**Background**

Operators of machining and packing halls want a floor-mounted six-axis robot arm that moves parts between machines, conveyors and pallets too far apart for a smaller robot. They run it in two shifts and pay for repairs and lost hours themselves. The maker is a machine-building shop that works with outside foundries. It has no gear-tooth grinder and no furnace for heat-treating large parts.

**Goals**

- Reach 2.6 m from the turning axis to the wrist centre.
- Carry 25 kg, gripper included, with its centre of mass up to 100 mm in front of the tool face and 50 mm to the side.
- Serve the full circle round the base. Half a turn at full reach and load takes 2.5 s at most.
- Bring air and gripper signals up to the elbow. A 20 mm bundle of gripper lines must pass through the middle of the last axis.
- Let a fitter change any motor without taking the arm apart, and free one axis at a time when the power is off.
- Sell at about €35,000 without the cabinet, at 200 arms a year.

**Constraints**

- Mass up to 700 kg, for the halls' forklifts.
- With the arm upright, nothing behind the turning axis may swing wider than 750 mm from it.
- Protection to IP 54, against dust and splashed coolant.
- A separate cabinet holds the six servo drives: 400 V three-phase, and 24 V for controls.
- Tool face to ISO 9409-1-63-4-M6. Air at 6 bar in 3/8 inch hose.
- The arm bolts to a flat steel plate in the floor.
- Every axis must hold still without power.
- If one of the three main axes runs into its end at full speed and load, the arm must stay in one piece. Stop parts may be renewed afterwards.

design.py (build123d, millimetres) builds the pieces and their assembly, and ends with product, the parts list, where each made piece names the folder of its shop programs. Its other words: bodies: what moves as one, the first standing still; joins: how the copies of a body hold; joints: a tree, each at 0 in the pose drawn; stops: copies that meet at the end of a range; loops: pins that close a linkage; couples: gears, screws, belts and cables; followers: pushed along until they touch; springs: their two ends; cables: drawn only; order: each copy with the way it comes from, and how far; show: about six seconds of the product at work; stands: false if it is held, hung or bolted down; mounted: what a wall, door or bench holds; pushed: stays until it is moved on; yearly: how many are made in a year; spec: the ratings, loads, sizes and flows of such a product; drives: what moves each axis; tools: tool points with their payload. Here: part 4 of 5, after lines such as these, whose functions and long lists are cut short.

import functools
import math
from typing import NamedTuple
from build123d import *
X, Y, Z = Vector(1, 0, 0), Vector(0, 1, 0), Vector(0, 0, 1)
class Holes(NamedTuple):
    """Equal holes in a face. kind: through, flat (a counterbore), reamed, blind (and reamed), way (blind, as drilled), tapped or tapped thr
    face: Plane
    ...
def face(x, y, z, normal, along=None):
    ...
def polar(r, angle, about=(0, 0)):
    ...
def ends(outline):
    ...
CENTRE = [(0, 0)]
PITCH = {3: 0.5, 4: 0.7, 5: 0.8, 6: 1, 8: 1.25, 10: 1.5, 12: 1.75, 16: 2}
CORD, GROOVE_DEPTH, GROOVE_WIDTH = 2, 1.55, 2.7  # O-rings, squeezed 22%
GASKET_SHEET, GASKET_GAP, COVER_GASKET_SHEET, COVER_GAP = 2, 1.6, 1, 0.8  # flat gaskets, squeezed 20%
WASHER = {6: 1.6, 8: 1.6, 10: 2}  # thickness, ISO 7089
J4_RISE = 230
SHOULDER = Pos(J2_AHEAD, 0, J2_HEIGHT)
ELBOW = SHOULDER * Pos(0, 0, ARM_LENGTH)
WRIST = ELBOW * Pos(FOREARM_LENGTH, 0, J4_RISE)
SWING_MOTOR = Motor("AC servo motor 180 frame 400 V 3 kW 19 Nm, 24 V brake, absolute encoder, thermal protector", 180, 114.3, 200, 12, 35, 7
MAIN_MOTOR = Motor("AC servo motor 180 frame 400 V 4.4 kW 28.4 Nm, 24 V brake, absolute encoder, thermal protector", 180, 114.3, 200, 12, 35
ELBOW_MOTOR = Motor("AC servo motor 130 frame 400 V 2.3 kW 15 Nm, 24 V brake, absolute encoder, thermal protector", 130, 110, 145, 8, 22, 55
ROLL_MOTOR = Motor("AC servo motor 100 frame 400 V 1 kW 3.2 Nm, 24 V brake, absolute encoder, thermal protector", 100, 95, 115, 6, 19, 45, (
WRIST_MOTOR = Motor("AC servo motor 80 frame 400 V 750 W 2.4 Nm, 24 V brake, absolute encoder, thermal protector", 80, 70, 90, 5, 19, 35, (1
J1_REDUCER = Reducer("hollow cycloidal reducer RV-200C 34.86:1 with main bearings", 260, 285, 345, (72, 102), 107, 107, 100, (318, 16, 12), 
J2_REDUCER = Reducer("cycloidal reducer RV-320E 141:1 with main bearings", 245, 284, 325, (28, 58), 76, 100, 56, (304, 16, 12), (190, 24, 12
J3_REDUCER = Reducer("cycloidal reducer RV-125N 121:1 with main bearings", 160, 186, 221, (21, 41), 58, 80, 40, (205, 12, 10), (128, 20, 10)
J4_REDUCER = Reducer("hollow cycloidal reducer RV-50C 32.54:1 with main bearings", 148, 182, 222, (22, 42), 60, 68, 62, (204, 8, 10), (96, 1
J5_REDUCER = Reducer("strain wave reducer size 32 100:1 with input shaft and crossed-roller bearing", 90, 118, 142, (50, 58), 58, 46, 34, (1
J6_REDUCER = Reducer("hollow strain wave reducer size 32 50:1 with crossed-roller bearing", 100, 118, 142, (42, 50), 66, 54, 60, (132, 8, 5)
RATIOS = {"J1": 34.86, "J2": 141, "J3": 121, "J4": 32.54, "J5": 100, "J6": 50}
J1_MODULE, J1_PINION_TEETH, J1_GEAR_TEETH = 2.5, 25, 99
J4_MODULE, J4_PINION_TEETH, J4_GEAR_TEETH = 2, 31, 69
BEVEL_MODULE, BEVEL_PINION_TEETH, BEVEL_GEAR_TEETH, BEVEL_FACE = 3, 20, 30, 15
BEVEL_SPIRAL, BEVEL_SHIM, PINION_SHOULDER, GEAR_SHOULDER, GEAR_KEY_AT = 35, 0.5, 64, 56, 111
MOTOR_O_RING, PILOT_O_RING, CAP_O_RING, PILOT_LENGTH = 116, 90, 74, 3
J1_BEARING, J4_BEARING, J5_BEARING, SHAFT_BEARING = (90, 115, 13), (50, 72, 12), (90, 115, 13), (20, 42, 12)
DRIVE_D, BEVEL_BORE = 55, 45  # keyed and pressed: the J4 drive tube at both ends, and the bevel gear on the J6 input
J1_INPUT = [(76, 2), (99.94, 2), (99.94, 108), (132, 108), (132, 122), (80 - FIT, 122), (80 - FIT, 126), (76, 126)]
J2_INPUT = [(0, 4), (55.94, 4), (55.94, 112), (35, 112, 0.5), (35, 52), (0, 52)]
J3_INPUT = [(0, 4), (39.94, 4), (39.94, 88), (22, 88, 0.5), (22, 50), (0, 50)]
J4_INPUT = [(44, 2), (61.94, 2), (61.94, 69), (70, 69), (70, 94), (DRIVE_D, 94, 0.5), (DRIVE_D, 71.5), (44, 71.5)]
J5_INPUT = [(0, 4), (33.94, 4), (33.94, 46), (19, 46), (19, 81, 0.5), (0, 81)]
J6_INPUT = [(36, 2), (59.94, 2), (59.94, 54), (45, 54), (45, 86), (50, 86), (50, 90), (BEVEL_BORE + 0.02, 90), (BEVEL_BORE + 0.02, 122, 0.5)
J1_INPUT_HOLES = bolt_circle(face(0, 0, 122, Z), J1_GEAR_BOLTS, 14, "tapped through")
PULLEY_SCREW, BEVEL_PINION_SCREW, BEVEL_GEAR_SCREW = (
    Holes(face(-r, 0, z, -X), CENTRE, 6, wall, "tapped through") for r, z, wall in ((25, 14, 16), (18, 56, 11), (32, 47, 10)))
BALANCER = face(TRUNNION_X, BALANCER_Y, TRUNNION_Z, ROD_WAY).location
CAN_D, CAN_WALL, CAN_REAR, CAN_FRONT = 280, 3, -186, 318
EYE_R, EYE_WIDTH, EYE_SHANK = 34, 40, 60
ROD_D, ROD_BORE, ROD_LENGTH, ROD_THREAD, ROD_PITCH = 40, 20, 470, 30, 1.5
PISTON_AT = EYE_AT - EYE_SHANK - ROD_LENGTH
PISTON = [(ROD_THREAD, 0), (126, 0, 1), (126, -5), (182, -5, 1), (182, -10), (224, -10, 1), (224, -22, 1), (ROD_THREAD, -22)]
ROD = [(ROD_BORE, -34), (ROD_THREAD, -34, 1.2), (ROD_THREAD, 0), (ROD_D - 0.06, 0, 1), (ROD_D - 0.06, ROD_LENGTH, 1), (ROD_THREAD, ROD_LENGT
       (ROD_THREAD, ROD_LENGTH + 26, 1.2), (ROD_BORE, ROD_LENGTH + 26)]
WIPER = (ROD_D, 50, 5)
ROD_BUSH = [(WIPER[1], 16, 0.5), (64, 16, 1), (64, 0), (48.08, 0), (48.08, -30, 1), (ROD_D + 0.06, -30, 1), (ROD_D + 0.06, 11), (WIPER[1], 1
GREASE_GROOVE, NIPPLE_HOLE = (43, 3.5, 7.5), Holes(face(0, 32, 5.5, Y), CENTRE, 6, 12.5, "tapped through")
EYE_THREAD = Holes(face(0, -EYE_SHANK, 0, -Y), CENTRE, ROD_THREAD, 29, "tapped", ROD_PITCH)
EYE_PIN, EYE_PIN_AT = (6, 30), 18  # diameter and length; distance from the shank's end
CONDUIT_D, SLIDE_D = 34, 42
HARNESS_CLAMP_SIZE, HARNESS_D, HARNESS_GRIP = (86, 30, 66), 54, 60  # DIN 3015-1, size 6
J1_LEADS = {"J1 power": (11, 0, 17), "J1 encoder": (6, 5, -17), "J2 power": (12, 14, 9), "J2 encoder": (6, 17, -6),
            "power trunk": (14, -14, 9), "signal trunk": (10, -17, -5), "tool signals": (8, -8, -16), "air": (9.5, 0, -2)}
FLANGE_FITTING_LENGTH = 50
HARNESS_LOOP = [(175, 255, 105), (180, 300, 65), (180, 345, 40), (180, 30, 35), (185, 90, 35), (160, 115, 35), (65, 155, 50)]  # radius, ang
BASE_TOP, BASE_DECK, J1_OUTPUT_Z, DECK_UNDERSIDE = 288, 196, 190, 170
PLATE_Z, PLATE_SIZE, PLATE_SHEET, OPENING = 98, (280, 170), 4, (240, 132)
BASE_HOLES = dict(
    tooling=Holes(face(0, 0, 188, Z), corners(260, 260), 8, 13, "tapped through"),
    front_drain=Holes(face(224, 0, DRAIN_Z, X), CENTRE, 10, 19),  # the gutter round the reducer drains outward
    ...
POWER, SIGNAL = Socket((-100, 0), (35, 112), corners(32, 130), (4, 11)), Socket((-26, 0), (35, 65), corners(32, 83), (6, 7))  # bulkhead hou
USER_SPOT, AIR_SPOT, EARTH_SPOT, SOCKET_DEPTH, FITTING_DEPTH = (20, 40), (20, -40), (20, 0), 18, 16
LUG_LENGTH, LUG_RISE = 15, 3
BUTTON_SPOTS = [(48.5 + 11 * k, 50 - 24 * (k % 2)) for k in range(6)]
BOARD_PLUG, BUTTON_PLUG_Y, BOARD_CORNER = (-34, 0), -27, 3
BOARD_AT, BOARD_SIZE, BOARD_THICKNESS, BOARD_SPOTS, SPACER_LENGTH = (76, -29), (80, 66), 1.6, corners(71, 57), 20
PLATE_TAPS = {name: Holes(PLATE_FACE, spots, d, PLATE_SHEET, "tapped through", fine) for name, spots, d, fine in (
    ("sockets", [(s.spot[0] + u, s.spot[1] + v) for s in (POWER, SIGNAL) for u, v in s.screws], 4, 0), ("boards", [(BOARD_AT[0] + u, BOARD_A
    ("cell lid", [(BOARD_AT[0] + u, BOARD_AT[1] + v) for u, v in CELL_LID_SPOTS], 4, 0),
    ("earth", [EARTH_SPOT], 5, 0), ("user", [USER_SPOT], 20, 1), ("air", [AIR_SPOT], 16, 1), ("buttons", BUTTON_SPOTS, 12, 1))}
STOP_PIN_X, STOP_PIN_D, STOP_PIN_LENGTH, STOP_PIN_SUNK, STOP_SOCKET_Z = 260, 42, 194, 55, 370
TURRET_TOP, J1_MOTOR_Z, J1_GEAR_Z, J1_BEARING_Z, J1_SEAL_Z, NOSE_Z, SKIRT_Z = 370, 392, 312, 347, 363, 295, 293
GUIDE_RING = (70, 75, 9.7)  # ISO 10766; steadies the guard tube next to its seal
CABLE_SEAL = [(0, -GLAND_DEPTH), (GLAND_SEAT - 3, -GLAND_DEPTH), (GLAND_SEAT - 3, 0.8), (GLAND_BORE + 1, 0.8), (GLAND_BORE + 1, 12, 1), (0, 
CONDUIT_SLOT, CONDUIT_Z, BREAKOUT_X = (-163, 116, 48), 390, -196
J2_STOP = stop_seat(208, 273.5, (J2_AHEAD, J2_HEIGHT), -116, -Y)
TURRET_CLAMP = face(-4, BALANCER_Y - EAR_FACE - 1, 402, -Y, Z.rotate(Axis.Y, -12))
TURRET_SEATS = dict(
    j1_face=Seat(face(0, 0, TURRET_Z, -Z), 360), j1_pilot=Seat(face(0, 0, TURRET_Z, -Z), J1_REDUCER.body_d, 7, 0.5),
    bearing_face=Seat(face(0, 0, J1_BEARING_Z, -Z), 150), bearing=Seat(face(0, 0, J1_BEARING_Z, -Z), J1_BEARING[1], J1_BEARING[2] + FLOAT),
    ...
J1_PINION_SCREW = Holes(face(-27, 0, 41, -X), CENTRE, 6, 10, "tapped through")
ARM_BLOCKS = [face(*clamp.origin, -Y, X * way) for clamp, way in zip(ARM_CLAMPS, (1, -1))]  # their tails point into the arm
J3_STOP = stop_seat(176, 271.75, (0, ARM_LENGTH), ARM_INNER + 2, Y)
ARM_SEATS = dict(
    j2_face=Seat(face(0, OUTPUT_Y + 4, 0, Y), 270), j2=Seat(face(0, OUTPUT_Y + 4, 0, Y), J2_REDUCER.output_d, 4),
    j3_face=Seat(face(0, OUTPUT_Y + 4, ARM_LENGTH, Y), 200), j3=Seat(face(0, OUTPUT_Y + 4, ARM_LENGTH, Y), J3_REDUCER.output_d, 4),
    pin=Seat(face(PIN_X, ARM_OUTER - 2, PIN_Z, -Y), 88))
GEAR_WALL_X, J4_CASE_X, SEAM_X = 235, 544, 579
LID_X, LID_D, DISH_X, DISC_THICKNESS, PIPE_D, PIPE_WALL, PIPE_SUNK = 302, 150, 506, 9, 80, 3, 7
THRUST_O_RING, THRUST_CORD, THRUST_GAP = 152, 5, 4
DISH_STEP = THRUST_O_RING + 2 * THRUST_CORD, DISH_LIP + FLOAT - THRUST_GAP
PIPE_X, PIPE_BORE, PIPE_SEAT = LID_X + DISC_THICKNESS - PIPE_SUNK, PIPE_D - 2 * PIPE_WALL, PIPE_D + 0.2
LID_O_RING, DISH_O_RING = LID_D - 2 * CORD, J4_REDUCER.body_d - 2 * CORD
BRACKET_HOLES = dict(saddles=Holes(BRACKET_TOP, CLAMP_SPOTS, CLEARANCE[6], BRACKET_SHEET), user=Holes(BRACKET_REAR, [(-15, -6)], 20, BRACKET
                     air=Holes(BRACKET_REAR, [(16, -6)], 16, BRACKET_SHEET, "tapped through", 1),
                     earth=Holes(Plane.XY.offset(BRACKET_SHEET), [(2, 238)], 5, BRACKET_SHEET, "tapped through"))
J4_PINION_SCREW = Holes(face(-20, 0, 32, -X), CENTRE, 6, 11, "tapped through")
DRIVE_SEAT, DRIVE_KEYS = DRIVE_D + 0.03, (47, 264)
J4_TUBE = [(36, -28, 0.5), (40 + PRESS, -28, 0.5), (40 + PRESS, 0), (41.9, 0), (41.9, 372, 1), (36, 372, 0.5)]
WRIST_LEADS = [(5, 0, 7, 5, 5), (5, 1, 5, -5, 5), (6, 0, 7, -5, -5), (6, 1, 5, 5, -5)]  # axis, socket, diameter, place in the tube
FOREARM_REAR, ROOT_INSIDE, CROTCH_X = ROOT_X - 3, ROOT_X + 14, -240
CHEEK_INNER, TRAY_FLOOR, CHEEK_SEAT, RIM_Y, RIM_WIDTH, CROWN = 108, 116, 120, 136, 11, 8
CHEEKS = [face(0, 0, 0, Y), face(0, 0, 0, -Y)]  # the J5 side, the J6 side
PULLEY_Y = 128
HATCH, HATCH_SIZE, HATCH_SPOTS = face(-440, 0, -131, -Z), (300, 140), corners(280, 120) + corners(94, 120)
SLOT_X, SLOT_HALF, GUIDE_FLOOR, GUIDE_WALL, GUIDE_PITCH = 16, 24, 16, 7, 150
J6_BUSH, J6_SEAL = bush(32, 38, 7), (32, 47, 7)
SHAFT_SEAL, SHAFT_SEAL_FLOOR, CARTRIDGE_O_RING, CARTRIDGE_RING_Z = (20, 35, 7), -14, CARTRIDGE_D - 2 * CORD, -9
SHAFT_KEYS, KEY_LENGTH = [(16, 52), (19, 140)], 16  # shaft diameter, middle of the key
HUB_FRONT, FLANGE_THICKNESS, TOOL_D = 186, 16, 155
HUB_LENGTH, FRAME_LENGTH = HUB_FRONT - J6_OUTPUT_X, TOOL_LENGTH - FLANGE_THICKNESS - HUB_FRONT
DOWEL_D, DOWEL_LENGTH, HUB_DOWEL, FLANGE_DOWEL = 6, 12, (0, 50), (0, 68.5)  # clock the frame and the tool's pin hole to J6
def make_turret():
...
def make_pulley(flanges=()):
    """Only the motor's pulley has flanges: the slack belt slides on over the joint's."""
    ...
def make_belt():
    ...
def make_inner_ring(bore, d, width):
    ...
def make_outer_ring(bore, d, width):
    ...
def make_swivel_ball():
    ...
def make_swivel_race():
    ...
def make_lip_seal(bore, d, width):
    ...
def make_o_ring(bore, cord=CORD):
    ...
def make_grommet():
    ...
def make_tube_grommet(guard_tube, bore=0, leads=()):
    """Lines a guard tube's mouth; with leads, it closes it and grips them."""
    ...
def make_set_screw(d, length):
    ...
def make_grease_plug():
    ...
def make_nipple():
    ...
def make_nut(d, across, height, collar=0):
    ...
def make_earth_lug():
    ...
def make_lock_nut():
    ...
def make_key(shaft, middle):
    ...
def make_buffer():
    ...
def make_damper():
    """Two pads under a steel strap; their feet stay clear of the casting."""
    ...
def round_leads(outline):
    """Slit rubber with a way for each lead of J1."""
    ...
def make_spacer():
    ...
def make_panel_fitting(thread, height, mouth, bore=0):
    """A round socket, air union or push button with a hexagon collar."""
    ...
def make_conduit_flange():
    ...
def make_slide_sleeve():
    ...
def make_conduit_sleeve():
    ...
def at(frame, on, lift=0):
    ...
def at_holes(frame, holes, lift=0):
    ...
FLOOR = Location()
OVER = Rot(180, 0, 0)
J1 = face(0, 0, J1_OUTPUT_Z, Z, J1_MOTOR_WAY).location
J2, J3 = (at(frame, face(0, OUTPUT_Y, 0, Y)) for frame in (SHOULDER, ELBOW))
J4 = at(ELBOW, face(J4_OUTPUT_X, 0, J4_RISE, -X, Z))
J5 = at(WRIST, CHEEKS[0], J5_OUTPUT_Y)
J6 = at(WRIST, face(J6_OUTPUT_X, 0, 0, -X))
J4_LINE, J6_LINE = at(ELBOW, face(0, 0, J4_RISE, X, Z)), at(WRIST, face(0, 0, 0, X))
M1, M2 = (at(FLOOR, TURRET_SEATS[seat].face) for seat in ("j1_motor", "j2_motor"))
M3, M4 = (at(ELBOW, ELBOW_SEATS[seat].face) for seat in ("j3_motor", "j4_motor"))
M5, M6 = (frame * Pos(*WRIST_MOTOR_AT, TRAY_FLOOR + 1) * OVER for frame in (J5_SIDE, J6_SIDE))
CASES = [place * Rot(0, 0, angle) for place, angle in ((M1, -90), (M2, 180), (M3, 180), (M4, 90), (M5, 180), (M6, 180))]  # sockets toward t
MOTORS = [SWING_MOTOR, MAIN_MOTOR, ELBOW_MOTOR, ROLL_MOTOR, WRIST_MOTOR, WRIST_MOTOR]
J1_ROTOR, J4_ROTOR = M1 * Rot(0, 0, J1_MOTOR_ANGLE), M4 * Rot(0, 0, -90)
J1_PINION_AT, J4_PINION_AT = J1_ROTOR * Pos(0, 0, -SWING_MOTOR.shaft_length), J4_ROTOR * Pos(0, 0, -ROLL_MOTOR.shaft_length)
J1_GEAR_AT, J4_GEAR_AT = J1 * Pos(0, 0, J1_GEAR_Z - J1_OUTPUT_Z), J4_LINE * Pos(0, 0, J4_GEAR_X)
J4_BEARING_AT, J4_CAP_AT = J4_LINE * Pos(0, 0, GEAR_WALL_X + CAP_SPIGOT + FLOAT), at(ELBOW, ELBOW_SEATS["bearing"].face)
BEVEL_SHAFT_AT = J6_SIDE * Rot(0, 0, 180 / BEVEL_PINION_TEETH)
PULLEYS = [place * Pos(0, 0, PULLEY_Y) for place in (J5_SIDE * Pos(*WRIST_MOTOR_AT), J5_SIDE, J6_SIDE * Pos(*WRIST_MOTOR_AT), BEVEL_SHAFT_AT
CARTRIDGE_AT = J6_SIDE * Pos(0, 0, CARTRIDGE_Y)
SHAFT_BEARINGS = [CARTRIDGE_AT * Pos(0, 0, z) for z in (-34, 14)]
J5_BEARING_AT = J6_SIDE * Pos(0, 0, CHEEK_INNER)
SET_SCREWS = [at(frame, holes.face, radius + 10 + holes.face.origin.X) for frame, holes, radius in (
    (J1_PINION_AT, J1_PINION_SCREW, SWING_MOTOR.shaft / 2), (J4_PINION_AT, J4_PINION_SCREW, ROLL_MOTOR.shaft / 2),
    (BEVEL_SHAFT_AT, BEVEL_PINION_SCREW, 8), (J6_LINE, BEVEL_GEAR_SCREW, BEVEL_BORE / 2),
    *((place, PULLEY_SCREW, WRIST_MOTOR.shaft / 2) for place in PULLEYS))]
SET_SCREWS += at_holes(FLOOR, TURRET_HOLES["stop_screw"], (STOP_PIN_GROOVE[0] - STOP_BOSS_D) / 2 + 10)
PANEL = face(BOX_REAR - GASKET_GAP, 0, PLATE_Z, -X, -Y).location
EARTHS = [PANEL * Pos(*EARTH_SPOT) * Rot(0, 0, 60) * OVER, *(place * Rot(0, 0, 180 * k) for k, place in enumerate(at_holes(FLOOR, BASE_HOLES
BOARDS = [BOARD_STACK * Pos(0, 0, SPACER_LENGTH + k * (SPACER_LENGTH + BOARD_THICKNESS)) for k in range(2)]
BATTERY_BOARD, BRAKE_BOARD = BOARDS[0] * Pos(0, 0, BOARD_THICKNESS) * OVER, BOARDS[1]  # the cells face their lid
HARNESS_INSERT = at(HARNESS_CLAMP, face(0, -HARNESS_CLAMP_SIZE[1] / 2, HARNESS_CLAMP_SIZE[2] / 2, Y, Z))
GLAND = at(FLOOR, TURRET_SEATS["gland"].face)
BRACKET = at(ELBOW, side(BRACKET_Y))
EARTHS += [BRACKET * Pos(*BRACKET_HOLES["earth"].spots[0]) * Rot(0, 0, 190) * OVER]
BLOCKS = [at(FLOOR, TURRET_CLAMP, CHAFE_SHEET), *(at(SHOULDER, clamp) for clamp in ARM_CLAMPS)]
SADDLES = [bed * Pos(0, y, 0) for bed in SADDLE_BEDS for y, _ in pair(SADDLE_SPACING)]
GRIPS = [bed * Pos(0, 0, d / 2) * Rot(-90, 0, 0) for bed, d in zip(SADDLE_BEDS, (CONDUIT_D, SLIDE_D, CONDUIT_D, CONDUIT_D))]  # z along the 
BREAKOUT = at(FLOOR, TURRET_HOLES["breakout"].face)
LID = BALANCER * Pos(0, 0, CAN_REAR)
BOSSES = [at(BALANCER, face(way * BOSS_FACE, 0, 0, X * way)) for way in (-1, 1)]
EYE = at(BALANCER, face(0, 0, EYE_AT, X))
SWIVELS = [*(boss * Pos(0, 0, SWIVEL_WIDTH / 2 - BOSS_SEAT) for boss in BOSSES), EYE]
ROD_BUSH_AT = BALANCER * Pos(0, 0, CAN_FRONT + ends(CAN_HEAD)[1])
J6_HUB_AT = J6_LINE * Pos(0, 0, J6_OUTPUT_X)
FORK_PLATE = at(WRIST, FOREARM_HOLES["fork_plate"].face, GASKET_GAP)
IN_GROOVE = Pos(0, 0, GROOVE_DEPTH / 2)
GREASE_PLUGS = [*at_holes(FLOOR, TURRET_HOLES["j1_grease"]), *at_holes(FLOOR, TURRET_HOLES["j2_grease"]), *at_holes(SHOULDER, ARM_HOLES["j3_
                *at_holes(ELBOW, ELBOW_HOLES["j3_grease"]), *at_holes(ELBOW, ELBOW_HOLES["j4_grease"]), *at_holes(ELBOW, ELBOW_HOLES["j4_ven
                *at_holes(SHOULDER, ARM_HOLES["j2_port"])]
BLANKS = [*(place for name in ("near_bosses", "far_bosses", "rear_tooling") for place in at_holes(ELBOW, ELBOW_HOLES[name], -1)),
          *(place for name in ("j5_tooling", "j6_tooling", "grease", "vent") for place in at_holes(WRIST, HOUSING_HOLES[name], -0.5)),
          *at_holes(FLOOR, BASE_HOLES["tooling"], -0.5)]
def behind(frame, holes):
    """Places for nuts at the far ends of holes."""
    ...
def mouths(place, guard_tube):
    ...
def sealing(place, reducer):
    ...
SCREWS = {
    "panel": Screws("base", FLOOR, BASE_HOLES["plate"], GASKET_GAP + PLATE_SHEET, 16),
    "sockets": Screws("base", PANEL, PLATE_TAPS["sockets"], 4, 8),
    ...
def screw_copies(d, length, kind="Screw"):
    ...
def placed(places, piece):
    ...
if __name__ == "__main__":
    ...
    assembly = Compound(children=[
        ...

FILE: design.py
        *placed(at_holes(PANEL, PLATE_TAPS["user"]) + at_holes(BRACKET, BRACKET_HOLES["user"]), make_panel_fitting(20, 20, 15)),  # User socket
        *placed(at_holes(PANEL, PLATE_TAPS["air"]) + at_holes(BRACKET, BRACKET_HOLES["air"]), make_panel_fitting(16, 16, 9.5, 6.5)),  # Air union
        *placed(at_holes(PANEL, PLATE_TAPS["buttons"]), make_panel_fitting(12, 9, 0)),  # Brake button
        *placed(behind(PANEL, PLATE_TAPS["user"]) + behind(BRACKET, BRACKET_HOLES["user"]), make_nut(20, 24, 4)),  # Panel nut M20
        *placed(behind(PANEL, PLATE_TAPS["air"]) + behind(BRACKET, BRACKET_HOLES["air"]), make_nut(16, 19, 4)),  # Panel nut M16
        *placed(behind(PANEL, PLATE_TAPS["buttons"]), make_nut(12, 14, 4)),  # Panel nut M12
        *placed([board * Pos(x, y, -SPACER_LENGTH) for board in BOARDS for x, y in BOARD_SPOTS], make_spacer()),  # Spacer
        *placed(EARTHS, tube(5.3, 10, 0.6)),  # Lock washer
        *placed([earth * Pos(0, 0, 0.6) for earth in EARTHS], make_earth_lug()),  # Earth lug
        *placed([earth * Pos(0, 0, 1.6) for earth in EARTHS[::3]], make_nut(5, 8, 4.7)),  # Nut
        BRAKE_BOARD * make_brake_board(),  # Brake board-1
        BATTERY_BOARD * make_battery_board(),  # Battery board-1
        J1 * make_reducer_case(J1_REDUCER),  # J1 reducer case-1
        J1 * make_reducer_output(J1_REDUCER),  # J1 reducer output-1
        J1 * make_reducer_input(J1_REDUCER, J1_INPUT, holes=J1_INPUT_HOLES),  # J1 reducer input-1
        sealing(J1, J1_REDUCER) * make_o_ring(J1_REDUCER.body_d),  # J1 O ring-1
        J1_GEAR_AT * make_j1_centre_gear(),  # J1 centre gear-1
        Pos(0, 0, J1_BEARING_Z) * make_inner_ring(*J1_BEARING),  # J1 bearing inner ring-1
        Pos(0, 0, J1_BEARING_Z) * make_outer_ring(*J1_BEARING),  # J1 bearing outer ring-1
        Pos(0, 0, J1_SEAL_Z) * make_lip_seal(70, 90, 10),  # J1 lip seal-1
        FLOOR * make_turret(),  # Turret-1
        Pos(0, 0, J1_SEAL_Z + 10.3) * tube(*GUIDE_RING),  # Guide ring-1
        GLAND * round_leads(CABLE_SEAL),  # Cable seal-1
        GLAND * make_gland_plate(),  # Gland plate-1
        Pos(STOP_PIN_X, 0, STOP_SOCKET_Z + STOP_PIN_SUNK) * make_stop_pin(),  # Stop pin-1
        CASES[0] * make_stator(SWING_MOTOR),  # J1 motor stator-1
        CASES[0] * make_brake(SWING_MOTOR),  # J1 motor brake-1
        CASES[0] * make_encoder(SWING_MOTOR),  # J1 motor encoder-1
        J1_ROTOR * make_rotor(SWING_MOTOR),  # J1 motor rotor-1
        J1_PINION_AT * make_j1_pinion(),  # J1 pinion-1
        *placed([motor * IN_GROOVE for motor in (M1, M2, M3)], make_o_ring(MOTOR_O_RING)),  # Motor O ring
        *placed([J1 * IN_GROOVE, J3 * IN_GROOVE], make_o_ring(J1_REDUCER.output_ring)),  # Middle O ring
        sealing(J4, J4_REDUCER) * make_o_ring(J4_REDUCER.body_d),  # J4 O ring-1

        *placed([J4 * IN_GROOVE, J5 * IN_GROOVE], make_o_ring(J4_REDUCER.output_ring)),  # Small O ring
        J2 * IN_GROOVE * make_o_ring(J2_REDUCER.output_ring),  # Hub O ring-1
        J2 * make_reducer_case(J2_REDUCER),  # J2 reducer case-1
        J2 * make_reducer_output(J2_REDUCER),  # J2 reducer output-1
        J2 * make_reducer_input(J2_REDUCER, J2_INPUT, MAIN_MOTOR.shaft),  # J2 reducer input-1
        sealing(J2, J2_REDUCER) * make_o_ring(J2_REDUCER.body_d),  # J2 O ring-1
        CASES[1] * make_stator(MAIN_MOTOR),  # J2 motor stator-1
        CASES[1] * make_brake(MAIN_MOTOR),  # J2 motor brake-1
        CASES[1] * make_encoder(MAIN_MOTOR),  # J2 motor encoder-1
        M2 * make_rotor(MAIN_MOTOR),  # J2 motor rotor-1
        SHOULDER * make_lower_arm(),  # Lower arm-1
        *placed([at(FLOOR, J2_STOP), at(SHOULDER, J3_STOP)], make_damper()),  # Damper
        *placed(at_holes(FLOOR, BASE_HOLES["buffers"]), make_buffer()),  # Buffer
        BALANCER * make_can_tube(),  # Can tube-1
        BALANCER * Pos(0, 0, CAN_FRONT) * make_can_head(),  # Can head-1
        LID * make_can_ring(),  # Can ring-1
        LID * make_can_lid(),  # Can lid-1
        LID * Pos(0, 0, 3) * make_guide_rod(),  # Guide rod-1
        *placed(BOSSES, make_trunnion_boss()),  # Trunnion boss
        *placed(SWIVELS, make_swivel_ball()),  # Swivel bearing inner ring
        *placed(SWIVELS, make_swivel_race()),  # Swivel bearing outer ring
        *placed([at(FLOOR, TURRET_SEATS[ear].face) for ear in ("near", "far")], make_trunnion_pin()),  # Trunnion pin
        ROD_BUSH_AT * make_rod_bush(),  # Rod bush-1
        ROD_BUSH_AT * Pos(0, 0, ends(ROD_BUSH)[1]) * OVER * make_lip_seal(*WIPER),  # Rod wiper-1
        at(ROD_BUSH_AT, NIPPLE_HOLE.face) * make_nipple(),  # Grease nipple-1
        BALANCER * Pos(0, 0, PISTON_AT) * make_piston_rod(),  # Piston rod-1
        BALANCER * Pos(0, 0, PISTON_AT) * make_piston(),  # Piston-1
        BALANCER * Pos(0, 0, PISTON_AT + ends(PISTON)[0]) * OVER * make_lock_nut(),  # Lock nut-1
        BALANCER * Pos(0, 0, PISTON_AT - 10) * make_outer_spring(),  # Outer spring-1
        BALANCER * Pos(0, 0, PISTON_AT - 5) * make_inner_spring(),  # Inner spring-1
        EYE * make_rod_eye(),  # Rod eye-1
        EYE * Pos(0, EYE_PIN_AT - EYE_SHANK, EYE_WIDTH / 2 - 1 - EYE_PIN[1]) * tube(0, *EYE_PIN),  # Eye pin-1
        at(SHOULDER, ARM_SEATS["pin"].face) * make_rod_pin(),  # Rod pin-1
        J3 * make_reducer_case(J3_REDUCER),  # J3 reducer case-1
        J3 * make_reducer_output(J3_REDUCER),  # J3 reducer output-1
        J3 * make_reducer_input(J3_REDUCER, J3_INPUT, ELBOW_MOTOR.shaft),  # J3 reducer input-1
        sealing(J3, J3_REDUCER) * make_o_ring(J3_REDUCER.body_d),  # J3 O ring-1
        CASES[2] * make_stator(ELBOW_MOTOR),  # J3 motor stator-1
        CASES[2] * make_brake(ELBOW_MOTOR),  # J3 motor brake-1
        CASES[2] * make_encoder(ELBOW_MOTOR),  # J3 motor encoder-1
        M3 * make_rotor(ELBOW_MOTOR),  # J3 motor rotor-1
        ELBOW * make_elbow_housing(),  # Elbow housing-1
        J4 * make_reducer_case(J4_REDUCER),  # J4 reducer case-1
        J4 * make_reducer_output(J4_REDUCER),  # J4 reducer output-1
        J4 * make_reducer_input(J4_REDUCER, J4_INPUT, DRIVE_D),  # J4 reducer input-1
        at(M4, Plane.XY, -PILOT_LENGTH - GROOVE_DEPTH / 2) * make_o_ring(PILOT_O_RING),  # Pilot O ring-1
        J4_CAP_AT * IN_GROOVE * make_o_ring(CAP_O_RING),  # Cap O ring-1
        J4_BEARING_AT * make_j4_drive_tube(),  # J4 drive tube-1
        *placed([J4_BEARING_AT * Pos(0, 0, middle) for middle in DRIVE_KEYS], make_key(DRIVE_D, 0)),  # Drive key
        J4_LINE * Pos(0, 0, LID_X) * make_gear_case_lid(),  # Gear case lid-1
        J4_LINE * Pos(0, 0, PIPE_X) * make_gear_case_pipe(),  # Gear case pipe-1
        J4_LINE * Pos(0, 0, DISH_X) * make_gear_case_dish(),  # Gear case dish-1
        J4_LINE * Pos(0, 0, LID_X + DISC_THICKNESS / 2) * make_o_ring(LID_O_RING),  # Lid O ring-1
        J4_LINE * Pos(0, 0, DISH_X + DISC_THICKNESS / 2) * make_o_ring(DISH_O_RING),  # Dish O ring-1
        J4_LINE * Pos(0, 0, DISH_X + DISH_STEP[1] + THRUST_GAP / 2) * make_o_ring(THRUST_O_RING, THRUST_CORD),  # Thrust O ring-1
        J4_GEAR_AT * make_j4_centre_gear(),  # J4 centre gear-1
        J4_BEARING_AT * make_inner_ring(*J4_BEARING),  # J4 bearing inner ring-1
        J4_BEARING_AT * make_outer_ring(*J4_BEARING),  # J4 bearing outer ring-1
        J4_CAP_AT * make_j4_cap(),  # J4 cap-1
        J4_CAP_AT * Pos(0, 0, 2) * make_j4_bush(),  # J4 bush-1
        J4_CAP_AT * Pos(0, 0, 11) * make_lip_seal(42, 55, 7),  # J4 lip seal-1
        CASES[3] * make_stator(ROLL_MOTOR),  # J4 motor stator-1
        CASES[3] * make_brake(ROLL_MOTOR),  # J4 motor brake-1
        CASES[3] * make_encoder(ROLL_MOTOR),  # J4 motor encoder-1
        J4_ROTOR * make_rotor(ROLL_MOTOR),  # J4 motor rotor-1
        J4_PINION_AT * make_j4_pinion(),  # J4 pinion-1
        WRIST * make_forearm(),  # Forearm-1
        J4 * make_j4_guard_tube(),  # J4 guard tube-1
        mouths(J4, J4_TUBE)[0] * make_tube_grommet(J4_TUBE, leads=WRIST_LEADS),  # Lead grommet-1
        mouths(J4, J4_TUBE)[1] * make_tube_grommet(J4_TUBE, 32),  # J4 grommet-1
        *placed([at(WRIST, cheek, RIM_Y) for cheek in CHEEKS], make_cover_gasket()),  # Cover gasket
        *placed([at(WRIST, cheek, RIM_Y + COVER_GAP) for cheek in CHEEKS], make_side_cover()),  # Side cover
        at(WRIST, HATCH) * make_hatch_gasket(),  # Hatch gasket-1
        at(WRIST, HATCH, GASKET_GAP) * make_forearm_hatch(),  # Forearm hatch-1
        FORK_PLATE * Pos(0, 0, -GASKET_GAP) * make_fork_gasket(),  # Fork gasket-1
        FORK_PLATE * make_fork_plate(),  # Fork plate-1
        FORK_PLATE * make_grommet(),  # Grommet-1
        *placed([M5 * OVER, M6 * OVER], make_motor_plate()),  # Motor plate
        *placed(CASES[4:], make_stator(WRIST_MOTOR)),  # Wrist motor stator
        *placed(CASES[4:], make_brake(WRIST_MOTOR)),  # Wrist motor brake
        *placed(CASES[4:], make_encoder(WRIST_MOTOR)),  # Wrist motor encoder
        *placed([M5, M6], make_rotor(WRIST_MOTOR)),  # Wrist motor rotor
        *placed(PULLEYS[::2], make_pulley((4, 22))),  # Motor pulley
        *placed(PULLEYS[1::2], make_pulley()),  # Joint pulley
        *placed([at(WRIST, cheek, PULLEY_Y + 6) for cheek in CHEEKS], make_belt()),  # Belt
        J5 * make_reducer_case(J5_REDUCER, WRIST_MOTOR.shaft),  # J5 reducer case-1
        J5 * make_reducer_output(J5_REDUCER),  # J5 reducer output-1
        J5 * make_reducer_input(J5_REDUCER, J5_INPUT, shaft=WRIST_MOTOR.shaft),  # J5 reducer input-1
        *placed([sealing(J5, J5_REDUCER), sealing(J6, J6_REDUCER)], make_o_ring(J5_REDUCER.body_d)),  # Wrist O ring
        WRIST * make_wrist_housing(),  # Wrist housing-1
        WRIST * make_hose_guide(),  # Hose guide-1
        J6_LINE * Pos(0, 0, SLOT_X) * make_j6_guard_tube(),  # J6 guard tube-1
        J5_BEARING_AT * make_inner_ring(*J5_BEARING),  # J5 bearing inner ring-1
        J5_BEARING_AT * make_outer_ring(*J5_BEARING),  # J5 bearing outer ring-1
        CARTRIDGE_AT * make_bevel_cartridge(),  # Bevel cartridge-1
        CARTRIDGE_AT * Pos(0, 0, CARTRIDGE_RING_Z) * make_o_ring(CARTRIDGE_O_RING),  # Cartridge O ring-1
        CARTRIDGE_AT * Pos(0, 0, SHAFT_SEAL_FLOOR - SHAFT_SEAL[2]) * make_lip_seal(*SHAFT_SEAL),  # Shaft lip seal-1
        *placed(SHAFT_BEARINGS, make_inner_ring(*SHAFT_BEARING)),  # Shaft bearing inner ring
        *placed(SHAFT_BEARINGS, make_outer_ring(*SHAFT_BEARING)),  # Shaft bearing outer ring
        BEVEL_SHAFT_AT * make_bevel_shaft(),  # Bevel shaft-1
        BEVEL_SHAFT_AT * make_key(*SHAFT_KEYS[0]),  # Pinion key-1
        BEVEL_SHAFT_AT * make_key(*SHAFT_KEYS[1]),  # Pulley key-1
        BEVEL_SHAFT_AT * make_bevel(BEVEL_PINION_TEETH, BEVEL_GEAR_TEETH, 16, PINION_SHOULDER - BEVEL_SHIM, BEVEL_PINION_SCREW, -1),  # Bevel pinion-1
        BEVEL_SHAFT_AT * Pos(0, 0, PINION_SHOULDER - BEVEL_SHIM) * tube(16.1, 22, BEVEL_SHIM),  # Pinion shim-1
        J6_LINE * make_bevel(BEVEL_GEAR_TEETH, BEVEL_PINION_TEETH, BEVEL_BORE, GEAR_SHOULDER - BEVEL_SHIM, BEVEL_GEAR_SCREW, 1),  # Bevel gear-1
        J6_LINE * Pos(0, 0, GEAR_SHOULDER - BEVEL_SHIM) * tube(BEVEL_BORE + 0.1, 55, BEVEL_SHIM),  # Gear shim-1
        J6 * make_key(BEVEL_BORE, GEAR_KEY_AT),  # Gear key-1
        J6 * make_reducer_case(J6_REDUCER, 45),  # J6 reducer case-1
        J6 * make_reducer_output(J6_REDUCER),  # J6 reducer output-1
        J6 * make_reducer_input(J6_REDUCER, J6_INPUT, key_seat=(BEVEL_BORE, GEAR_KEY_AT)),  # J6 reducer input-1
        J6 * IN_GROOVE * make_o_ring(J6_REDUCER.output_ring),  # J6 O ring-1
        J6_HUB_AT * make_j6_hub(),  # J6 hub-1
        J6_HUB_AT * make_j6_bush(),  # J6 bush-1
        J6_HUB_AT * Pos(0, 0, 8) * make_lip_seal(*J6_SEAL),  # J6 lip seal-1
        *placed([J6_LINE * Pos(*spot, x - DOWEL_LENGTH / 2) for spot, x in ((HUB_DOWEL, HUB_FRONT), (FLANGE_DOWEL, HUB_FRONT + FRAME_LENGTH))], tube(0, DOWEL_D, DOWEL_LENGTH)),  # Dowel
        J6_LINE * Pos(0, 0, HUB_FRONT) * make_wrist_frame(),  # Wrist frame-1
        J6_LINE * Pos(0, 0, HUB_FRONT + FRAME_LENGTH) * make_tool_flange(),  # Tool flange-1
        at(FLOOR, TURRET_CLAMP) * make_chafe_plate(),  # Chafe plate-1
        BLOCKS[0] * make_clamp_block(),  # Clamp block-1
        *placed([at(SHOULDER, block) for block in ARM_BLOCKS], make_arm_clamp_block()),  # Arm clamp block
        *placed(SADDLES[:2] + SADDLES[4:], make_saddle()),  # Saddle
        *placed(SADDLES[2:4], make_guide_saddle()),  # Guide saddle
        GRIPS[1] * make_slide_sleeve(),  # Slide sleeve-1
        *placed(behind(BRACKET, BRACKET_HOLES["saddles"]), make_nut(6, 10, 5.2, 1.8)),  # Saddle nut
        BRACKET * make_elbow_bracket(),  # Elbow bracket-1
        BREAKOUT * make_conduit_flange(),  # Conduit flange-1
        GRIPS[3] * make_conduit_sleeve(),  # Conduit sleeve-1
        *placed(GREASE_PLUGS, make_grease_plug()),  # Grease plug
        *placed(SET_SCREWS, make_set_screw(6, 10)),  # Set screw
        *placed(BLANKS, make_set_screw(8, 8)),  # Blanking screw
        *screw_copies(3, 6),  # Screw M3x6
        *screw_copies(4, 8),  # Screw M4x8
        *screw_copies(4, 16),  # Screw M4x16
        *screw_copies(5, 16),  # Screw M5x16
        *screw_copies(5, 20),  # Screw M5x20
        *screw_copies(5, 30),  # Screw M5x30
        *screw_copies(6, 16),  # Screw M6x16
        *screw_copies(6, 20),  # Screw M6x20
        *screw_copies(6, 35),  # Screw M6x35
        *screw_copies(6, 40),  # Screw M6x40
        *screw_copies(6, 65),  # Screw M6x65
        *screw_copies(6, 70),  # Screw M6x70
        *screw_copies(8, 35),  # Screw M8x35
        *screw_copies(10, 30),  # Screw M10x30
        *screw_copies(10, 40),  # Screw M10x40
        *screw_copies(10, 90),  # Screw M10x90
        *screw_copies(12, 35),  # Screw M12x35
        *screw_copies(12, 50),  # Screw M12x50
        *screw_copies(12, 60),  # Screw M12x60
        *screw_copies(12, 110),  # Screw M12x110
        *screw_copies(16, 45),  # Screw M16x45
        *screw_copies(6, 20, "Washer screw"),  # Washer screw M6x20
        *screw_copies(6, 30, "Washer screw"),  # Washer screw M6x30
        *screw_copies(8, 25, "Washer screw"),  # Washer screw M8x25
        *screw_copies(10, 30, "Washer screw"),  # Washer screw M10x30
        *screw_copies(10, 80, "Washer screw"),  # Washer screw M10x80
        *screw_copies(6, 20, "Shear screw"),  # Shear screw M6x20
        *screw_copies(5, 12, "Button screw"),  # Button screw M5x12
        *screw_copies(5, 16, "Earth stud"),  # Earth stud M5x16
    ])


# ================================================================ product
def screws(label):
    """The names of one set's screws."""
    wanted, before = SCREWS[label], list(SCREWS)[:list(SCREWS).index(label)]
    first = sum(len(SCREWS[other].holes.spots) for other in before if SCREWS[other].piece == wanted.piece)
    return copies(wanted.piece, first + 1, first + len(wanted.holes.spots))


def copies(piece, first, last):
    return [f"{piece}-{n}" for n in range(first, last + 1)]


def body(name, *members):
    return [*members, *(screw for label, s in SCREWS.items() if s.body == name for screw in screws(label))]


def motor_parts(name, n=1):
    return [f"{name} motor {part}-{n}" for part in ("stator", "brake", "encoder", "rotor")]


def reducer_parts(name):
    return [f"{name} reducer {part}-1" for part in ("case", "output", "input")]


def rings(name, n=1):
    return [f"{name} bearing inner ring-{n}", f"{name} bearing outer ring-{n}"]


def made(material, finish, *names, **more):
    return {name: {"folder": name.lower().replace(" ", "_"), "material": material, "finish": finish, **more} for name in names}


def bought(name, material, finish, grams, threads=()):
    return {"bought": name, "material": material, "finish": finish, "grams": grams, "threads": list(threads)}


def female(holes):
    return [{"male": False, "d": holes.d, "pitch": holes.pitch, "from": holes.face.from_local_coords((x, y, 0)),
             "to": holes.face.from_local_coords((x, y, -holes.depth))} for x, y in holes.spots if "tapped" in holes.kind]


def male(d, pitch, length, top=0):
    return [{"male": True, "d": d, "pitch": pitch, "from": [0, 0, top], "to": [0, 0, top - length]}]


def screw_piece(kind, d, length):
    if kind == "Shear screw":
        grams = round(0.0062 * d * d * (length + 1.5 * d))
        return bought(f"shear-head screw M{d}x{length}, cone head, hexagon breaks off when tight", "steel", "blackened steel", grams, male(d, PITCH[d], length))
    if kind != "Washer screw":
        return {"bought": f"{'ISO4762' if kind == 'Screw' else 'ISO7380'} M{d}x{length}"}
    grams = round(0.006 * d * d * (length + 2.8 * d))
    return bought(f"socket cap screw M{d}x{length} 12.9 with captive washer", "steel", "blackened steel", grams, male(d, PITCH[d], length - WASHER[d]))


def motor_pieces(name, motor):
    shares = (("stator", 0.55, MOTOR_BLACK), ("brake", 0.17, MOTOR_BLACK), ("encoder", 0.04, MOTOR_BLACK), ("rotor", 0.24, "steel"))
    return {f"{name} motor {part}": bought(motor.name, "steel", finish, round(motor.grams * share)) for part, share, finish in shares}


def reducer_pieces(name, reducer, input_holes=None):
    case = 0.29 if reducer.flange_d > 200 else 0.5
    shares = (("case", case, female(case_holes(reducer))), ("output", 0.96 - case, female(output_holes(reducer))), ("input", 0.04, female(input_holes) if input_holes else []))
    return {f"{name} reducer {part}": bought(reducer.name, "steel", "blackened steel" if part == "case" else "steel", round(reducer.grams * share), threads)
            for part, share, threads in shares}


def ground_gear(title, module, teeth, grams, threads=()):
    return bought(f"{title}, module {module}, {teeth} teeth, case hardened 60 HRC, flanks ground to ISO 1328 grade 6", "case-hardening steel 16MnCr5", "steel", grams, threads)


def bearing_pieces(name, title, grams):
    return {f"{name} bearing {part} ring": bought(title, "bearing steel 100Cr6", "steel", grams / 2) for part in ("inner", "outer")}


def hinge(name, on, moves, place, axis, limits=None):
    return {"name": name, "type": "hinge", "on": on, "moves": moves, "at": place.position, "axis": axis, **({"range": limits} if limits else {})}


def geared(follows, joint, way=1):
    return {"follows": follows, "drive": joint, "ratio": way * RATIOS[joint], "between": [f"{joint} reducer input-1", f"{joint} reducer output-1"], "unit": True}


def drive(joint, motor, n, rated, peak, speed):
    return {"joint": joint, "by": [f"{motor} motor stator-{n}", f"{motor} motor rotor-{n}"], "rated": rated, "peak": peak, "speed": speed, "brake": True}


def put(names, way=None, travel=60):
    names = [names] if isinstance(names, str) else names
    return {"put": names, "from": way, "travel": travel} if way else {"put": names}


def fasten(label):
    s = SCREWS[label]
    return put(screws(label), Plane(at(s.frame, s.holes.face)).z_dir, s.length + 10)


def group(name, way, travel, *steps, **screwed):
    return [{"group": name, "steps": list(steps)}, put(f"@{name}", way, travel) | screwed]


def wrist_drive(axis, n, way):
    return group(f"{axis} motor unit", way, 220, put(f"Motor plate-{n}"), put(motor_parts("Wrist", n), -way), fasten(f"{axis} motor"),
                 put(f"Motor pulley-{n}", way), put(f"Set screw-{2 * n + 3}", -X, 30)) + [fasten(f"{axis} plate")]


def set_screw(n):
    return put(f"Set screw-{n}", Plane(SET_SCREWS[n - 1]).z_dir, 30)


def stack(way, label, *layers):
    """Pieces laid one on the other, and their screws."""
    return [*(put(layer, way) for layer in layers), fasten(label)]


# ---------------------------------------------------------------- harness
def via(on, frame, point, way):
    """A point of a cable, with its heading, given in a link's frame."""
    place = (frame * Pos(*point)).position
    return [on, place, ((frame * Pos(Vector(point) + Vector(way))).position - place).normalized()]


def cable(d, *points, finish="black rubber"):
    return {"d": d, "finish": finish, "through": list(points)}


def plugged(on, axis, socket):
    """A lead's end in a motor's power (0) or encoder (1) socket."""
    return via(on, CASES[axis - 1], motor_plugs(MOTORS[axis - 1])[socket].origin, -X)


def loop_frames():
    """Frames along the slack turn, z along the leads; the bundle's lay turns evenly from the clamp's to the gland's."""
    start, end = Plane(HARNESS_INSERT).offset(HARNESS_CLAMP_SIZE[1]), Plane.XY.offset(DECK_UNDERSIDE)
    line = [start.origin, *(Vector(*polar(r, angle), z) for r, angle, z in HARNESS_LOOP), end.origin]
    ways = [((b - a).normalized() + (c - b).normalized()).normalized() for a, b, c in zip(line, line[1:], line[2:])] + [Z]
    frames = [start]
    for point, way in zip(line[1:], ways):
        across, before = frames[-1].x_dir, frames[-1].z_dir
        frames.append(Plane(point, x_dir=across - (before + way) * (across.dot(way) / (1 + before.dot(way))), z_dir=way))
    lay = math.degrees(math.atan2(frames[-1].x_dir.Y, frames[-1].x_dir.X))
    return [frame.location * Rot(0, 0, -lay * k / len(ways)) for k, frame in enumerate(frames)]


def up_j1(lead, spot, shift, depth):
    """A lead's diameter, and its way from the connector plate through the harness clamp, the slack turn, the J1 guard tube and the gland."""
    d, x, y = J1_LEADS[lead]
    return [d, via("base", PANEL, (spot[0], spot[1] + shift, -depth), -Z), *(via("base", frame, (x, y, 0), Z) for frame in (HARNESS_INSERT, *loop_frames())),
            *(via("turret", GLAND, (x, y, z), Z) for z in ends(CABLE_SEAL))]


def to_breakout(lead, spot, shift, depth, u, v):
    _, x, y = J1_LEADS[lead]
    return [*up_j1(lead, spot, shift, depth), via("turret", FLOOR, (x - 62, y + 6, 456 - v), -X),
            via("turret", FLOOR, (BREAKOUT_X + u + 55, y + 12, 430 - v), (-1, -0.2, -0.6)), via("turret", BREAKOUT, (u, v, 5), -Z)]


def lugged(n, way, on="base"):
    """An earth lead's end in a lug."""
    return via(on, EARTHS[n], (-LUG_LENGTH, 0, LUG_RISE + 0.6), way)


def from_sleeve(u, v):
    return via("elbow", GRIPS[3], (u, v, -36), -Z)


def bulkhead(hole):
    """A lead's end behind a fitting of the elbow bracket."""
    return via("elbow", at(BRACKET, hole.face), (*hole.spots[0], -FITTING_DEPTH), Z)


def to_wrist(axis, socket, y, z):
    """From the elbow bracket through the J4 guard tube."""
    end = plugged("forearm", axis, socket)
    return [from_sleeve(y, z), via("elbow", ELBOW, (10, y + 10, J4_RISE + z + 8), (1, 0, -0.5)), via("elbow", ELBOW, (120, y, J4_RISE + z - 6), X),
            via("elbow", ELBOW, (GEAR_WALL_X - 10, y, J4_RISE + z), X), via("forearm", WRIST, (ROOT_INSIDE + 6, y, z), X), end]


# Rails, all from the cabinet, whose two-channel stop circuit cuts the drives and drops the brakes:
#   motor power, three-phase 400 V from one drive an axis, on Main socket-1. Peaks: J1 28 A and J3 20 A on 40 A contacts, J2 41 A on two such contacts a phase,
#   J4 9 A, J5 and J6 7 A on 16 A contacts.
#   earth, from Main socket-1 to a bare terminal cast in the base, from there to the connector plate's stud, and by a core of each power lead to the motor's frame,
#   which is bolted to bare metal of its link; the trunk's earth core also ends on the elbow bracket's stud.
#   The lower arm holds no electric part, and the sheathed trunks pass it inside their conduit.
#   brakes, 24 V 4 A, on the 10 A contacts of Main socket-1: each brake pair runs in its motor's power lead, and is tapped by the brake board, whose six buttons free one axis each
#   from a service rail that is live only while the cabinet's key switch allows it, and that a 24 V 2 Ah battery in the cabinet backs. Its 48 V suppressors let a brake's current die quickly.
#   encoders and winding sensors, 5 V 1 A, on Encoder socket-1; the battery board backs the encoders from two 3.6 V lithium cells.
#   tool signals, 24 V 2 A, from User socket-1 to User socket-2; air, 6 bar, from Air union-1 to Air union-2.
# J1 and J2 have their own leads. J3 to J6 share a power and a signal trunk, which run in the conduit and branch at the elbow bracket.
# The conduit slides in its shoulder sleeve: leaning back draws slack from its bow inside the lower arm.
# Its loops at shoulder and elbow belly out sideways, with slack for the whole ranges of J2 and J3
# Leads and air hose run on unbroken inside the conduit, and each lead ends in a keyed plug with a cord grip
CABLES = [
    cable(*up_j1("J1 power", POWER.spot, 0, SOCKET_DEPTH), via("turret", FLOOR, (-25, -15, 505), Z), plugged("turret", 1, 0)),
    cable(*up_j1("J1 encoder", SIGNAL.spot, 0, SOCKET_DEPTH), via("turret", FLOOR, (-20, -20, 600), Z), plugged("turret", 1, 1)),
    cable(*up_j1("J2 power", POWER.spot, -20, SOCKET_DEPTH), via("turret", FLOOR, (34, 48, 510), (0.6, 1, 1.4)), via("turret", FLOOR, (105, 120, 620), (0.3, 0.6, 1)), plugged("turret", 2, 0)),

    cable(*up_j1("J2 encoder", SIGNAL.spot, -20, SOCKET_DEPTH), via("turret", FLOOR, (44, 44, 502), (1, 1, 0.9)), via("turret", FLOOR, (120, 220, 600), (0.3, 0.8, 1)), plugged("turret", 2, 1)),
    cable(*to_breakout("power trunk", POWER.spot, 20, SOCKET_DEPTH, -7, -7)),
    cable(*to_breakout("signal trunk", SIGNAL.spot, 20, SOCKET_DEPTH, -7, 8)),
    cable(*to_breakout("tool signals", USER_SPOT, 0, FITTING_DEPTH - PLATE_SHEET, 8, 8)),
    cable(*to_breakout("air", AIR_SPOT, 0, FITTING_DEPTH - PLATE_SHEET, 8, -7), finish="blue plastic"),
    cable(CONDUIT_D, via("turret", BREAKOUT, (0, 0, -FLANGE_FITTING_LENGTH), -Z), via("turret", FLOOR, (BREAKOUT_X, -335, CONDUIT_Z + 2), -Y),
          via("turret", FLOOR, (-80, -454, CONDUIT_Z - 2), (1, 0, 0.1)), via("turret", GRIPS[0], (0, 0, 30), -Z), via("turret", GRIPS[0], (0, 0, -30), -Z),
          via("turret", FLOOR, (185, -456, 437), (1, 0.4, 0.2)), via("turret", FLOOR, (287, -308, 476), (0.4, 1, 0.4)),
          via("lower arm", GRIPS[1], (0, 0, -26), Z), via("lower arm", GRIPS[1], (0, 0, 26), Z),
          via("lower arm", SHOULDER, (200, -295, 275), (0.05, 0.1, 1)), via("lower arm", SHOULDER, (160, -176, 505), (-0.5, 0.1, 1)),
          via("lower arm", GRIPS[2], (0, 0, -190), Z), via("lower arm", GRIPS[2], (0, 0, 30), Z),
          via("elbow", ELBOW, (2, -311, 93), (-0.1, -0.6, 1)), via("elbow", ELBOW, (-36, -292, 263), (-0.3, 1, 1)), via("elbow", GRIPS[3], (0, 0, 36), -Z)),
    cable(9, from_sleeve(10, 0), via("elbow", ELBOW, (-48, 112, 222), (-0.1, 0.4, -1)), via("elbow", ELBOW, (-135, 130, 45), (-0.15, 0, -1)), plugged("elbow", 3, 0)),
    cable(6, from_sleeve(0, 12), via("elbow", ELBOW, (-56, 135, 215), (-0.1, 0.6, -1)), via("elbow", ELBOW, (-108, 215, 40), (-0.1, 0.2, -1)), plugged("elbow", 3, 1)),
    cable(7, from_sleeve(0, -12), via("elbow", ELBOW, (20, 40, 235), (1, 0, -0.4)), via("elbow", ELBOW, (112, 34, 220), (1, -0.3, 0)), plugged("elbow", 4, 0)),
    cable(5, from_sleeve(-12, 0), via("elbow", ELBOW, (-28, -8, 282), (0.3, 0.2, -1)), via("elbow", ELBOW, (-2, -4, 254), X), plugged("elbow", 4, 1)),
    cable(8, from_sleeve(8, -8), via("elbow", ELBOW, (-36, -4, 278), (0.8, 0, -0.8)), via("elbow", ELBOW, (-21, -40, 254), (-0.2, -1, -0.1)), bulkhead(BRACKET_HOLES["user"])),
    cable(9.5, from_sleeve(8, 8), via("elbow", ELBOW, (-32, 0, 262), (0.4, 0, -1)), via("elbow", ELBOW, (-20, -36, 228), (-0.1, -1, -0.1)), bulkhead(BRACKET_HOLES["air"]), finish="blue plastic"),
    *(cable(d, *to_wrist(axis, socket, y, z)) for axis, socket, d, y, z in WRIST_LEADS),
    cable(5, via("base", PANEL, (POWER.spot[0] + 10, -32, -SOCKET_DEPTH), -Z), via("base", PANEL, (-45, -38, -44), X), via("base", BRAKE_BOARD, (*BOARD_PLUG, 14), X)),
    cable(3, via("base", PANEL, (SIGNAL.spot[0] + 11, -10, -SOCKET_DEPTH), -Z), via("base", PANEL, (4, -16, -36), X), via("base", BATTERY_BOARD, (*BOARD_PLUG, 11), X), finish="red plastic"),
    *(cable(1.5, via("base", PANEL, (x + pin, y, PLATE_SHEET - FITTING_DEPTH), -Z), via("base", PANEL, (x + pin, 6, -59), -Y),
            via("base", BRAKE_BOARD, (x + pin - BOARD_AT[0], BUTTON_PLUG_Y, 8), -Z), finish=f"{colour} plastic")
      for x, y in BUTTON_SPOTS for pin, colour in ((-1.25, "red"), (1.25, "white"))),
    cable(4, via("base", PANEL, (POWER.spot[0] - 10, -48, -SOCKET_DEPTH), -Z), lugged(2, X), finish="green plastic"),
    cable(4, lugged(0, -X), via("base", PANEL, (2, -31, -26), (-0.1, -0.3, -1)), lugged(1, X), finish="green plastic"),
    cable(4, from_sleeve(0, 0), via("elbow", ELBOW, (-18, -14, 272), (1, -0.2, -0.6)), via("elbow", ELBOW, (42, -78, 250), (0.1, -1, -0.2)), lugged(3, X, "elbow"), finish="green plastic"),
]

BLUE, BLACK, MOTOR_BLACK = "#2f74d0 paint", "#343434 paint", "#222222 paint"
product = {
    "name": "Six-axis handling robot, 2.6 m reach",
    "yearly": 200,
    "pieces": {
        **made("ductile iron", BLACK, "Base"),
        **made("ductile iron", BLUE, "Turret", "Lower arm"),
        **made("aluminium A356", BLUE, "Elbow housing", "Forearm", "Side cover", "Wrist housing"),  # the foundry delivers the three housings in temper T6
        **made("structural steel S355", BLUE, "Can tube", "Can head", "Can ring", "Trunnion boss", "Stop pin"),
        **made("aluminium 6061-T6", BLUE, "Can lid"),
        **made("aluminium 6061-T6", "#3a3a3a anodised aluminium", "J6 hub", "Wrist frame", "J4 cap", "Clamp block", "Arm clamp block", "Hose guide"),
        **made("aluminium 6061-T6", "aluminium", "Gear case lid", "Gear case pipe", "Gear case dish"),
        **made("aluminium 7075-T6", "aluminium", "Piston", threads=female(Holes(Plane.XY, CENTRE, ROD_THREAD, -ends(PISTON)[0], "tapped", ROD_PITCH))),
        **made("alloy steel 42CrMo4", "blackened steel", "Tool flange"),
        **made("alloy steel 42CrMo4", "steel", "Bevel shaft", "J4 drive tube"),
        **made("steel C45", "blackened steel", "Bevel cartridge", "Trunnion pin", "Rod pin"),
        **made("steel C45", "blackened steel", "Rod eye", threads=female(EYE_THREAD)),
        **made("steel C45", "chrome", "Guide rod"),
        **made("steel C45", "chrome", "Piston rod", threads=male(ROD_THREAD, ROD_PITCH, -ends(ROD)[0]) + male(ROD_THREAD, ROD_PITCH, ends(ROD)[1] - ROD_LENGTH, ends(ROD)[1])),
        **made("mild steel S235", "chrome", "J1 guard tube", "J4 guard tube", "J6 guard tube"),
        **made("mild steel S235", "zinc steel", "Motor plate", "Gland plate"),
        **made("mild steel S235", BLACK, "Connector plate", "Elbow bracket", "Chafe plate"),
        **made("structural steel S355", BLACK, "Stop lever"),
        **made("aluminium 5052-H32", BLACK, "Forearm hatch", "Fork plate", "Cell lid"),
        **made("aluminium 5052-H32", "aluminium", "Harness tray"),
        **made("spring steel", "blackened steel", "Outer spring", "Inner spring"),
        **made("phosphor bronze", "bronze", "Rod bush", "J4 bush", "J6 bush"),
        **made("stainless steel 304", "stainless steel", "Saddle", "Guide saddle"),
        **made("rubber NBR", "black rubber", "Plate gasket", "Cell lid gasket", "Hatch gasket", "Fork gasket", "Cover gasket"),
        **made("FR4", "green plastic", "Brake board", "Battery board"),
        **motor_pieces("J1", SWING_MOTOR), **motor_pieces("J2", MAIN_MOTOR), **motor_pieces("J3", ELBOW_MOTOR),
        **motor_pieces("J4", ROLL_MOTOR), **motor_pieces("Wrist", WRIST_MOTOR),
        **reducer_pieces("J1", J1_REDUCER, J1_INPUT_HOLES), **reducer_pieces("J2", J2_REDUCER), **reducer_pieces("J3", J3_REDUCER),
        **reducer_pieces("J4", J4_REDUCER), **reducer_pieces("J5", J5_REDUCER), **reducer_pieces("J6", J6_REDUCER),
        **bearing_pieces("J1", "ball bearing 6818, 90 x 115 x 13", 280), **bearing_pieces("J4", "ball bearing 6910, 50 x 72 x 12", 130),
        **bearing_pieces("J5", "sealed ball bearing 6818-2RS, 90 x 115 x 13", 280), **bearing_pieces("Shaft", "sealed ball bearing 6004-2RS C3, 20 x 42 x 12", 68),
        **bearing_pieces("Swivel", "sealed maintenance-free spherical plain bearing GE 25 UK-2RS, 25 x 42 x 20", 120),
        "Bevel pinion": bought("hardened and ground spiral bevel gear, module 3, 20 teeth, 35 deg left hand, of a matched pair", "steel", "steel", 280, female(BEVEL_PINION_SCREW)),
        "Bevel gear": bought("hardened and ground spiral bevel gear, module 3, 30 teeth, 35 deg right hand, of a matched pair", "steel", "steel", 560, female(BEVEL_GEAR_SCREW)),
        "Pinion shim": bought("shim ring DIN 988 16 x 22 x 0.5", "steel", "steel", 0.7),
        "Gear shim": bought("shim ring DIN 988 45 x 55 x 0.5", "steel", "steel", 3),
        "Gear key": bought("parallel key DIN 6885 A 4 x 4 x 16", "steel", "steel", 2),
        "J1 centre gear": ground_gear("RV-200C centre gear", J1_MODULE, J1_GEAR_TEETH, 6340),
        "J1 pinion": ground_gear("RV-200C motor pinion", J1_MODULE, J1_PINION_TEETH, 660, female(J1_PINION_SCREW)),
        "J4 centre gear": ground_gear("RV-50C centre gear", J4_MODULE, J4_GEAR_TEETH, 2020),
        "J4 pinion": ground_gear("RV-50C motor pinion", J4_MODULE, J4_PINION_TEETH, 590, female(J4_PINION_SCREW)),
        "Motor pulley": bought("flanged timing pulley HTD 32-5M-15", "aluminium", "aluminium", 85, female(PULLEY_SCREW)),
        "Joint pulley": bought("timing pulley HTD 32-5M-15", "aluminium", "aluminium", 80, female(PULLEY_SCREW)),
        "Belt": bought("timing belt HTD 830-5M-15", "rubber CR", "black rubber", 50),
        "J1 lip seal": bought("rotary lip seal 70 x 90 x 10", "rubber NBR", "black rubber", 35),
        "J4 lip seal": bought("rotary lip seal 42 x 55 x 7", "rubber NBR", "black rubber", 12),
        "J6 lip seal": bought("rotary lip seal 32 x 47 x 7", "rubber NBR", "black rubber", 11),
        "Shaft lip seal": bought("rotary lip seal 20 x 35 x 7", "rubber NBR", "black rubber", 7),
        "Rod wiper": bought("press-in rod wiper 40 x 50 x 5", "rubber NBR", "black rubber", 9),
        "Guide ring": bought("dry-running guide ring 70 x 75 x 9.7", "PTFE", "dark grey plastic", 17),
        "Grease nipple": bought("funnel grease nipple DIN 3405 A M6", "steel", "zinc steel", 2, male(6, 1, 5)),
        **{f"{name} O ring": {"bought": f"ORING {bore}x{CORD}", "material": "rubber NBR"} for name, bore in (
            ("J1", J1_REDUCER.body_d), ("J2", J2_REDUCER.body_d), ("J3", J3_REDUCER.body_d), ("J4", J4_REDUCER.body_d), ("Wrist", J5_REDUCER.body_d),
            ("Middle", J1_REDUCER.output_ring), ("J6", J6_REDUCER.output_ring), ("Lid", LID_O_RING), ("Dish", DISH_O_RING), ("Cartridge", CARTRIDGE_O_RING),
            ("Hub", J2_REDUCER.output_ring), ("Small", J4_REDUCER.output_ring), ("Motor", MOTOR_O_RING), ("Pilot", PILOT_O_RING), ("Cap", CAP_O_RING))},
        "Thrust O ring": {"bought": f"ORING {THRUST_O_RING}x{THRUST_CORD}", "material": "rubber NBR"},
        "Grommet": bought("membrane grommet 30 x 40 x 2", "rubber NBR", "black rubber", 9),
        "J1 grommet": bought("tube end grommet 57 x 62", "rubber NBR", "black rubber", 11),
        "J4 grommet": bought("tube end grommet 32 x 36", "rubber NBR", "black rubber", 5),
        "Lead grommet": bought("slit multi-cable grommet 36, for four leads, with two blind ways", "rubber NBR", "black rubber", 17),
        "Cable seal": bought("slit flanged multi-cable seal 62, for eight leads", "rubber NBR", "black rubber", 55),
        "Harness clamp": bought("half of a cable clamp DIN 3015-1 size 6, 54 mm", "PP", "green plastic", 45),
        "Harness insert": bought("slit multi-cable insert for a 54 mm clamp, for eight leads", "rubber NBR", "black rubber", 65),
        "Buffer": bought("polyurethane stop buffer 36 x 24 on a steel core", "steel", "black rubber", 70),
        "Damper": bought("pair of polyurethane stop pads 28 x 36 x 23 on a steel strap", "steel", "black rubber", 90),
        "Grease plug": bought("screw plug DIN 908 M8x1 with bonded seal", "steel", "blackened steel", 5, male(8, 1, 8)),
        "Drain plug": bought("taper plug DIN 906 M14x1.5, coated with sealant", "steel", "blackened steel", 9, male(14, 1.5, 10)),
        "Shoulder screw": bought("shoulder screw ISO 7379 16 x 20, M12", "steel", "blackened steel", 82, male(12, 1.75, 18)),
        "Lock nut": bought("self-locking slotted nut GUK M30x1.5", "steel", "steel", 52, female(Holes(face(0, 0, 11, Z), CENTRE, ROD_THREAD, 11, "tapped", ROD_PITCH))),
        "Eye pin": bought("hardened parallel pin 6 x 30", "steel", "steel", 7),
        "Pinion key": bought("parallel key DIN 6885 A 5 x 5 x 16", "steel", "steel", 3),
        "Pulley key": bought("parallel key DIN 6885 A 6 x 6 x 16", "steel", "steel", 4),
        "Drive key": bought("parallel key DIN 6885 A 6 x 6 x 16, fitted", "steel", "steel", 4),
        "Spacer": bought("hexagon spacer M3 x 20, male-female", "brass", "brass", 4, male(3, 0.5, 5) + female(Holes(face(0, 0, SPACER_LENGTH, Z), CENTRE, 3, 7, "tapped"))),
        "Main socket": bought("keyed modular bulkhead socket, size 24B, 500 V: 12 contacts 40 A, 20 of 16 A, 12 of 10 A, and earth", "aluminium", "light grey paint", 340),
        "Encoder socket": bought("keyed heavy-duty bulkhead socket, size 10B, 42 contacts 10 A and screen", "aluminium", "light grey paint", 190),
        "User socket": bought("keyed circular socket M20x1, 17 contacts", "brass", "zinc steel", 40, male(20, 1, FITTING_DEPTH)),
        "Air union": bought("bulkhead push-in union M16x1 for 3/8 inch hose", "brass", "zinc steel", 30, male(16, 1, FITTING_DEPTH)),
        "Brake button": bought("sealed push button M12x1, 24 V 2 A", "brass", "zinc steel", 12, male(12, 1, FITTING_DEPTH)),
        "Conduit flange": bought("flanged conduit fitting NW29 with multi-cable seal", "PA6", "black plastic", 60),
        "Conduit sleeve": bought("conduit end sleeve NW29 with multi-cable seal", "PA6", "dark grey plastic", 45),
        "Slide sleeve": bought("conduit sliding sleeve NW29", "acetal (POM)", "black plastic", 30),
        **{f"Panel nut M{d}": bought(f"thin lock nut M{d}x1", "brass", "zinc steel", grams, female(Holes(face(0, 0, 4, Z), CENTRE, d, 4, "tapped", 1)))
           for d, grams in ((12, 2), (16, 4), (20, 6))},
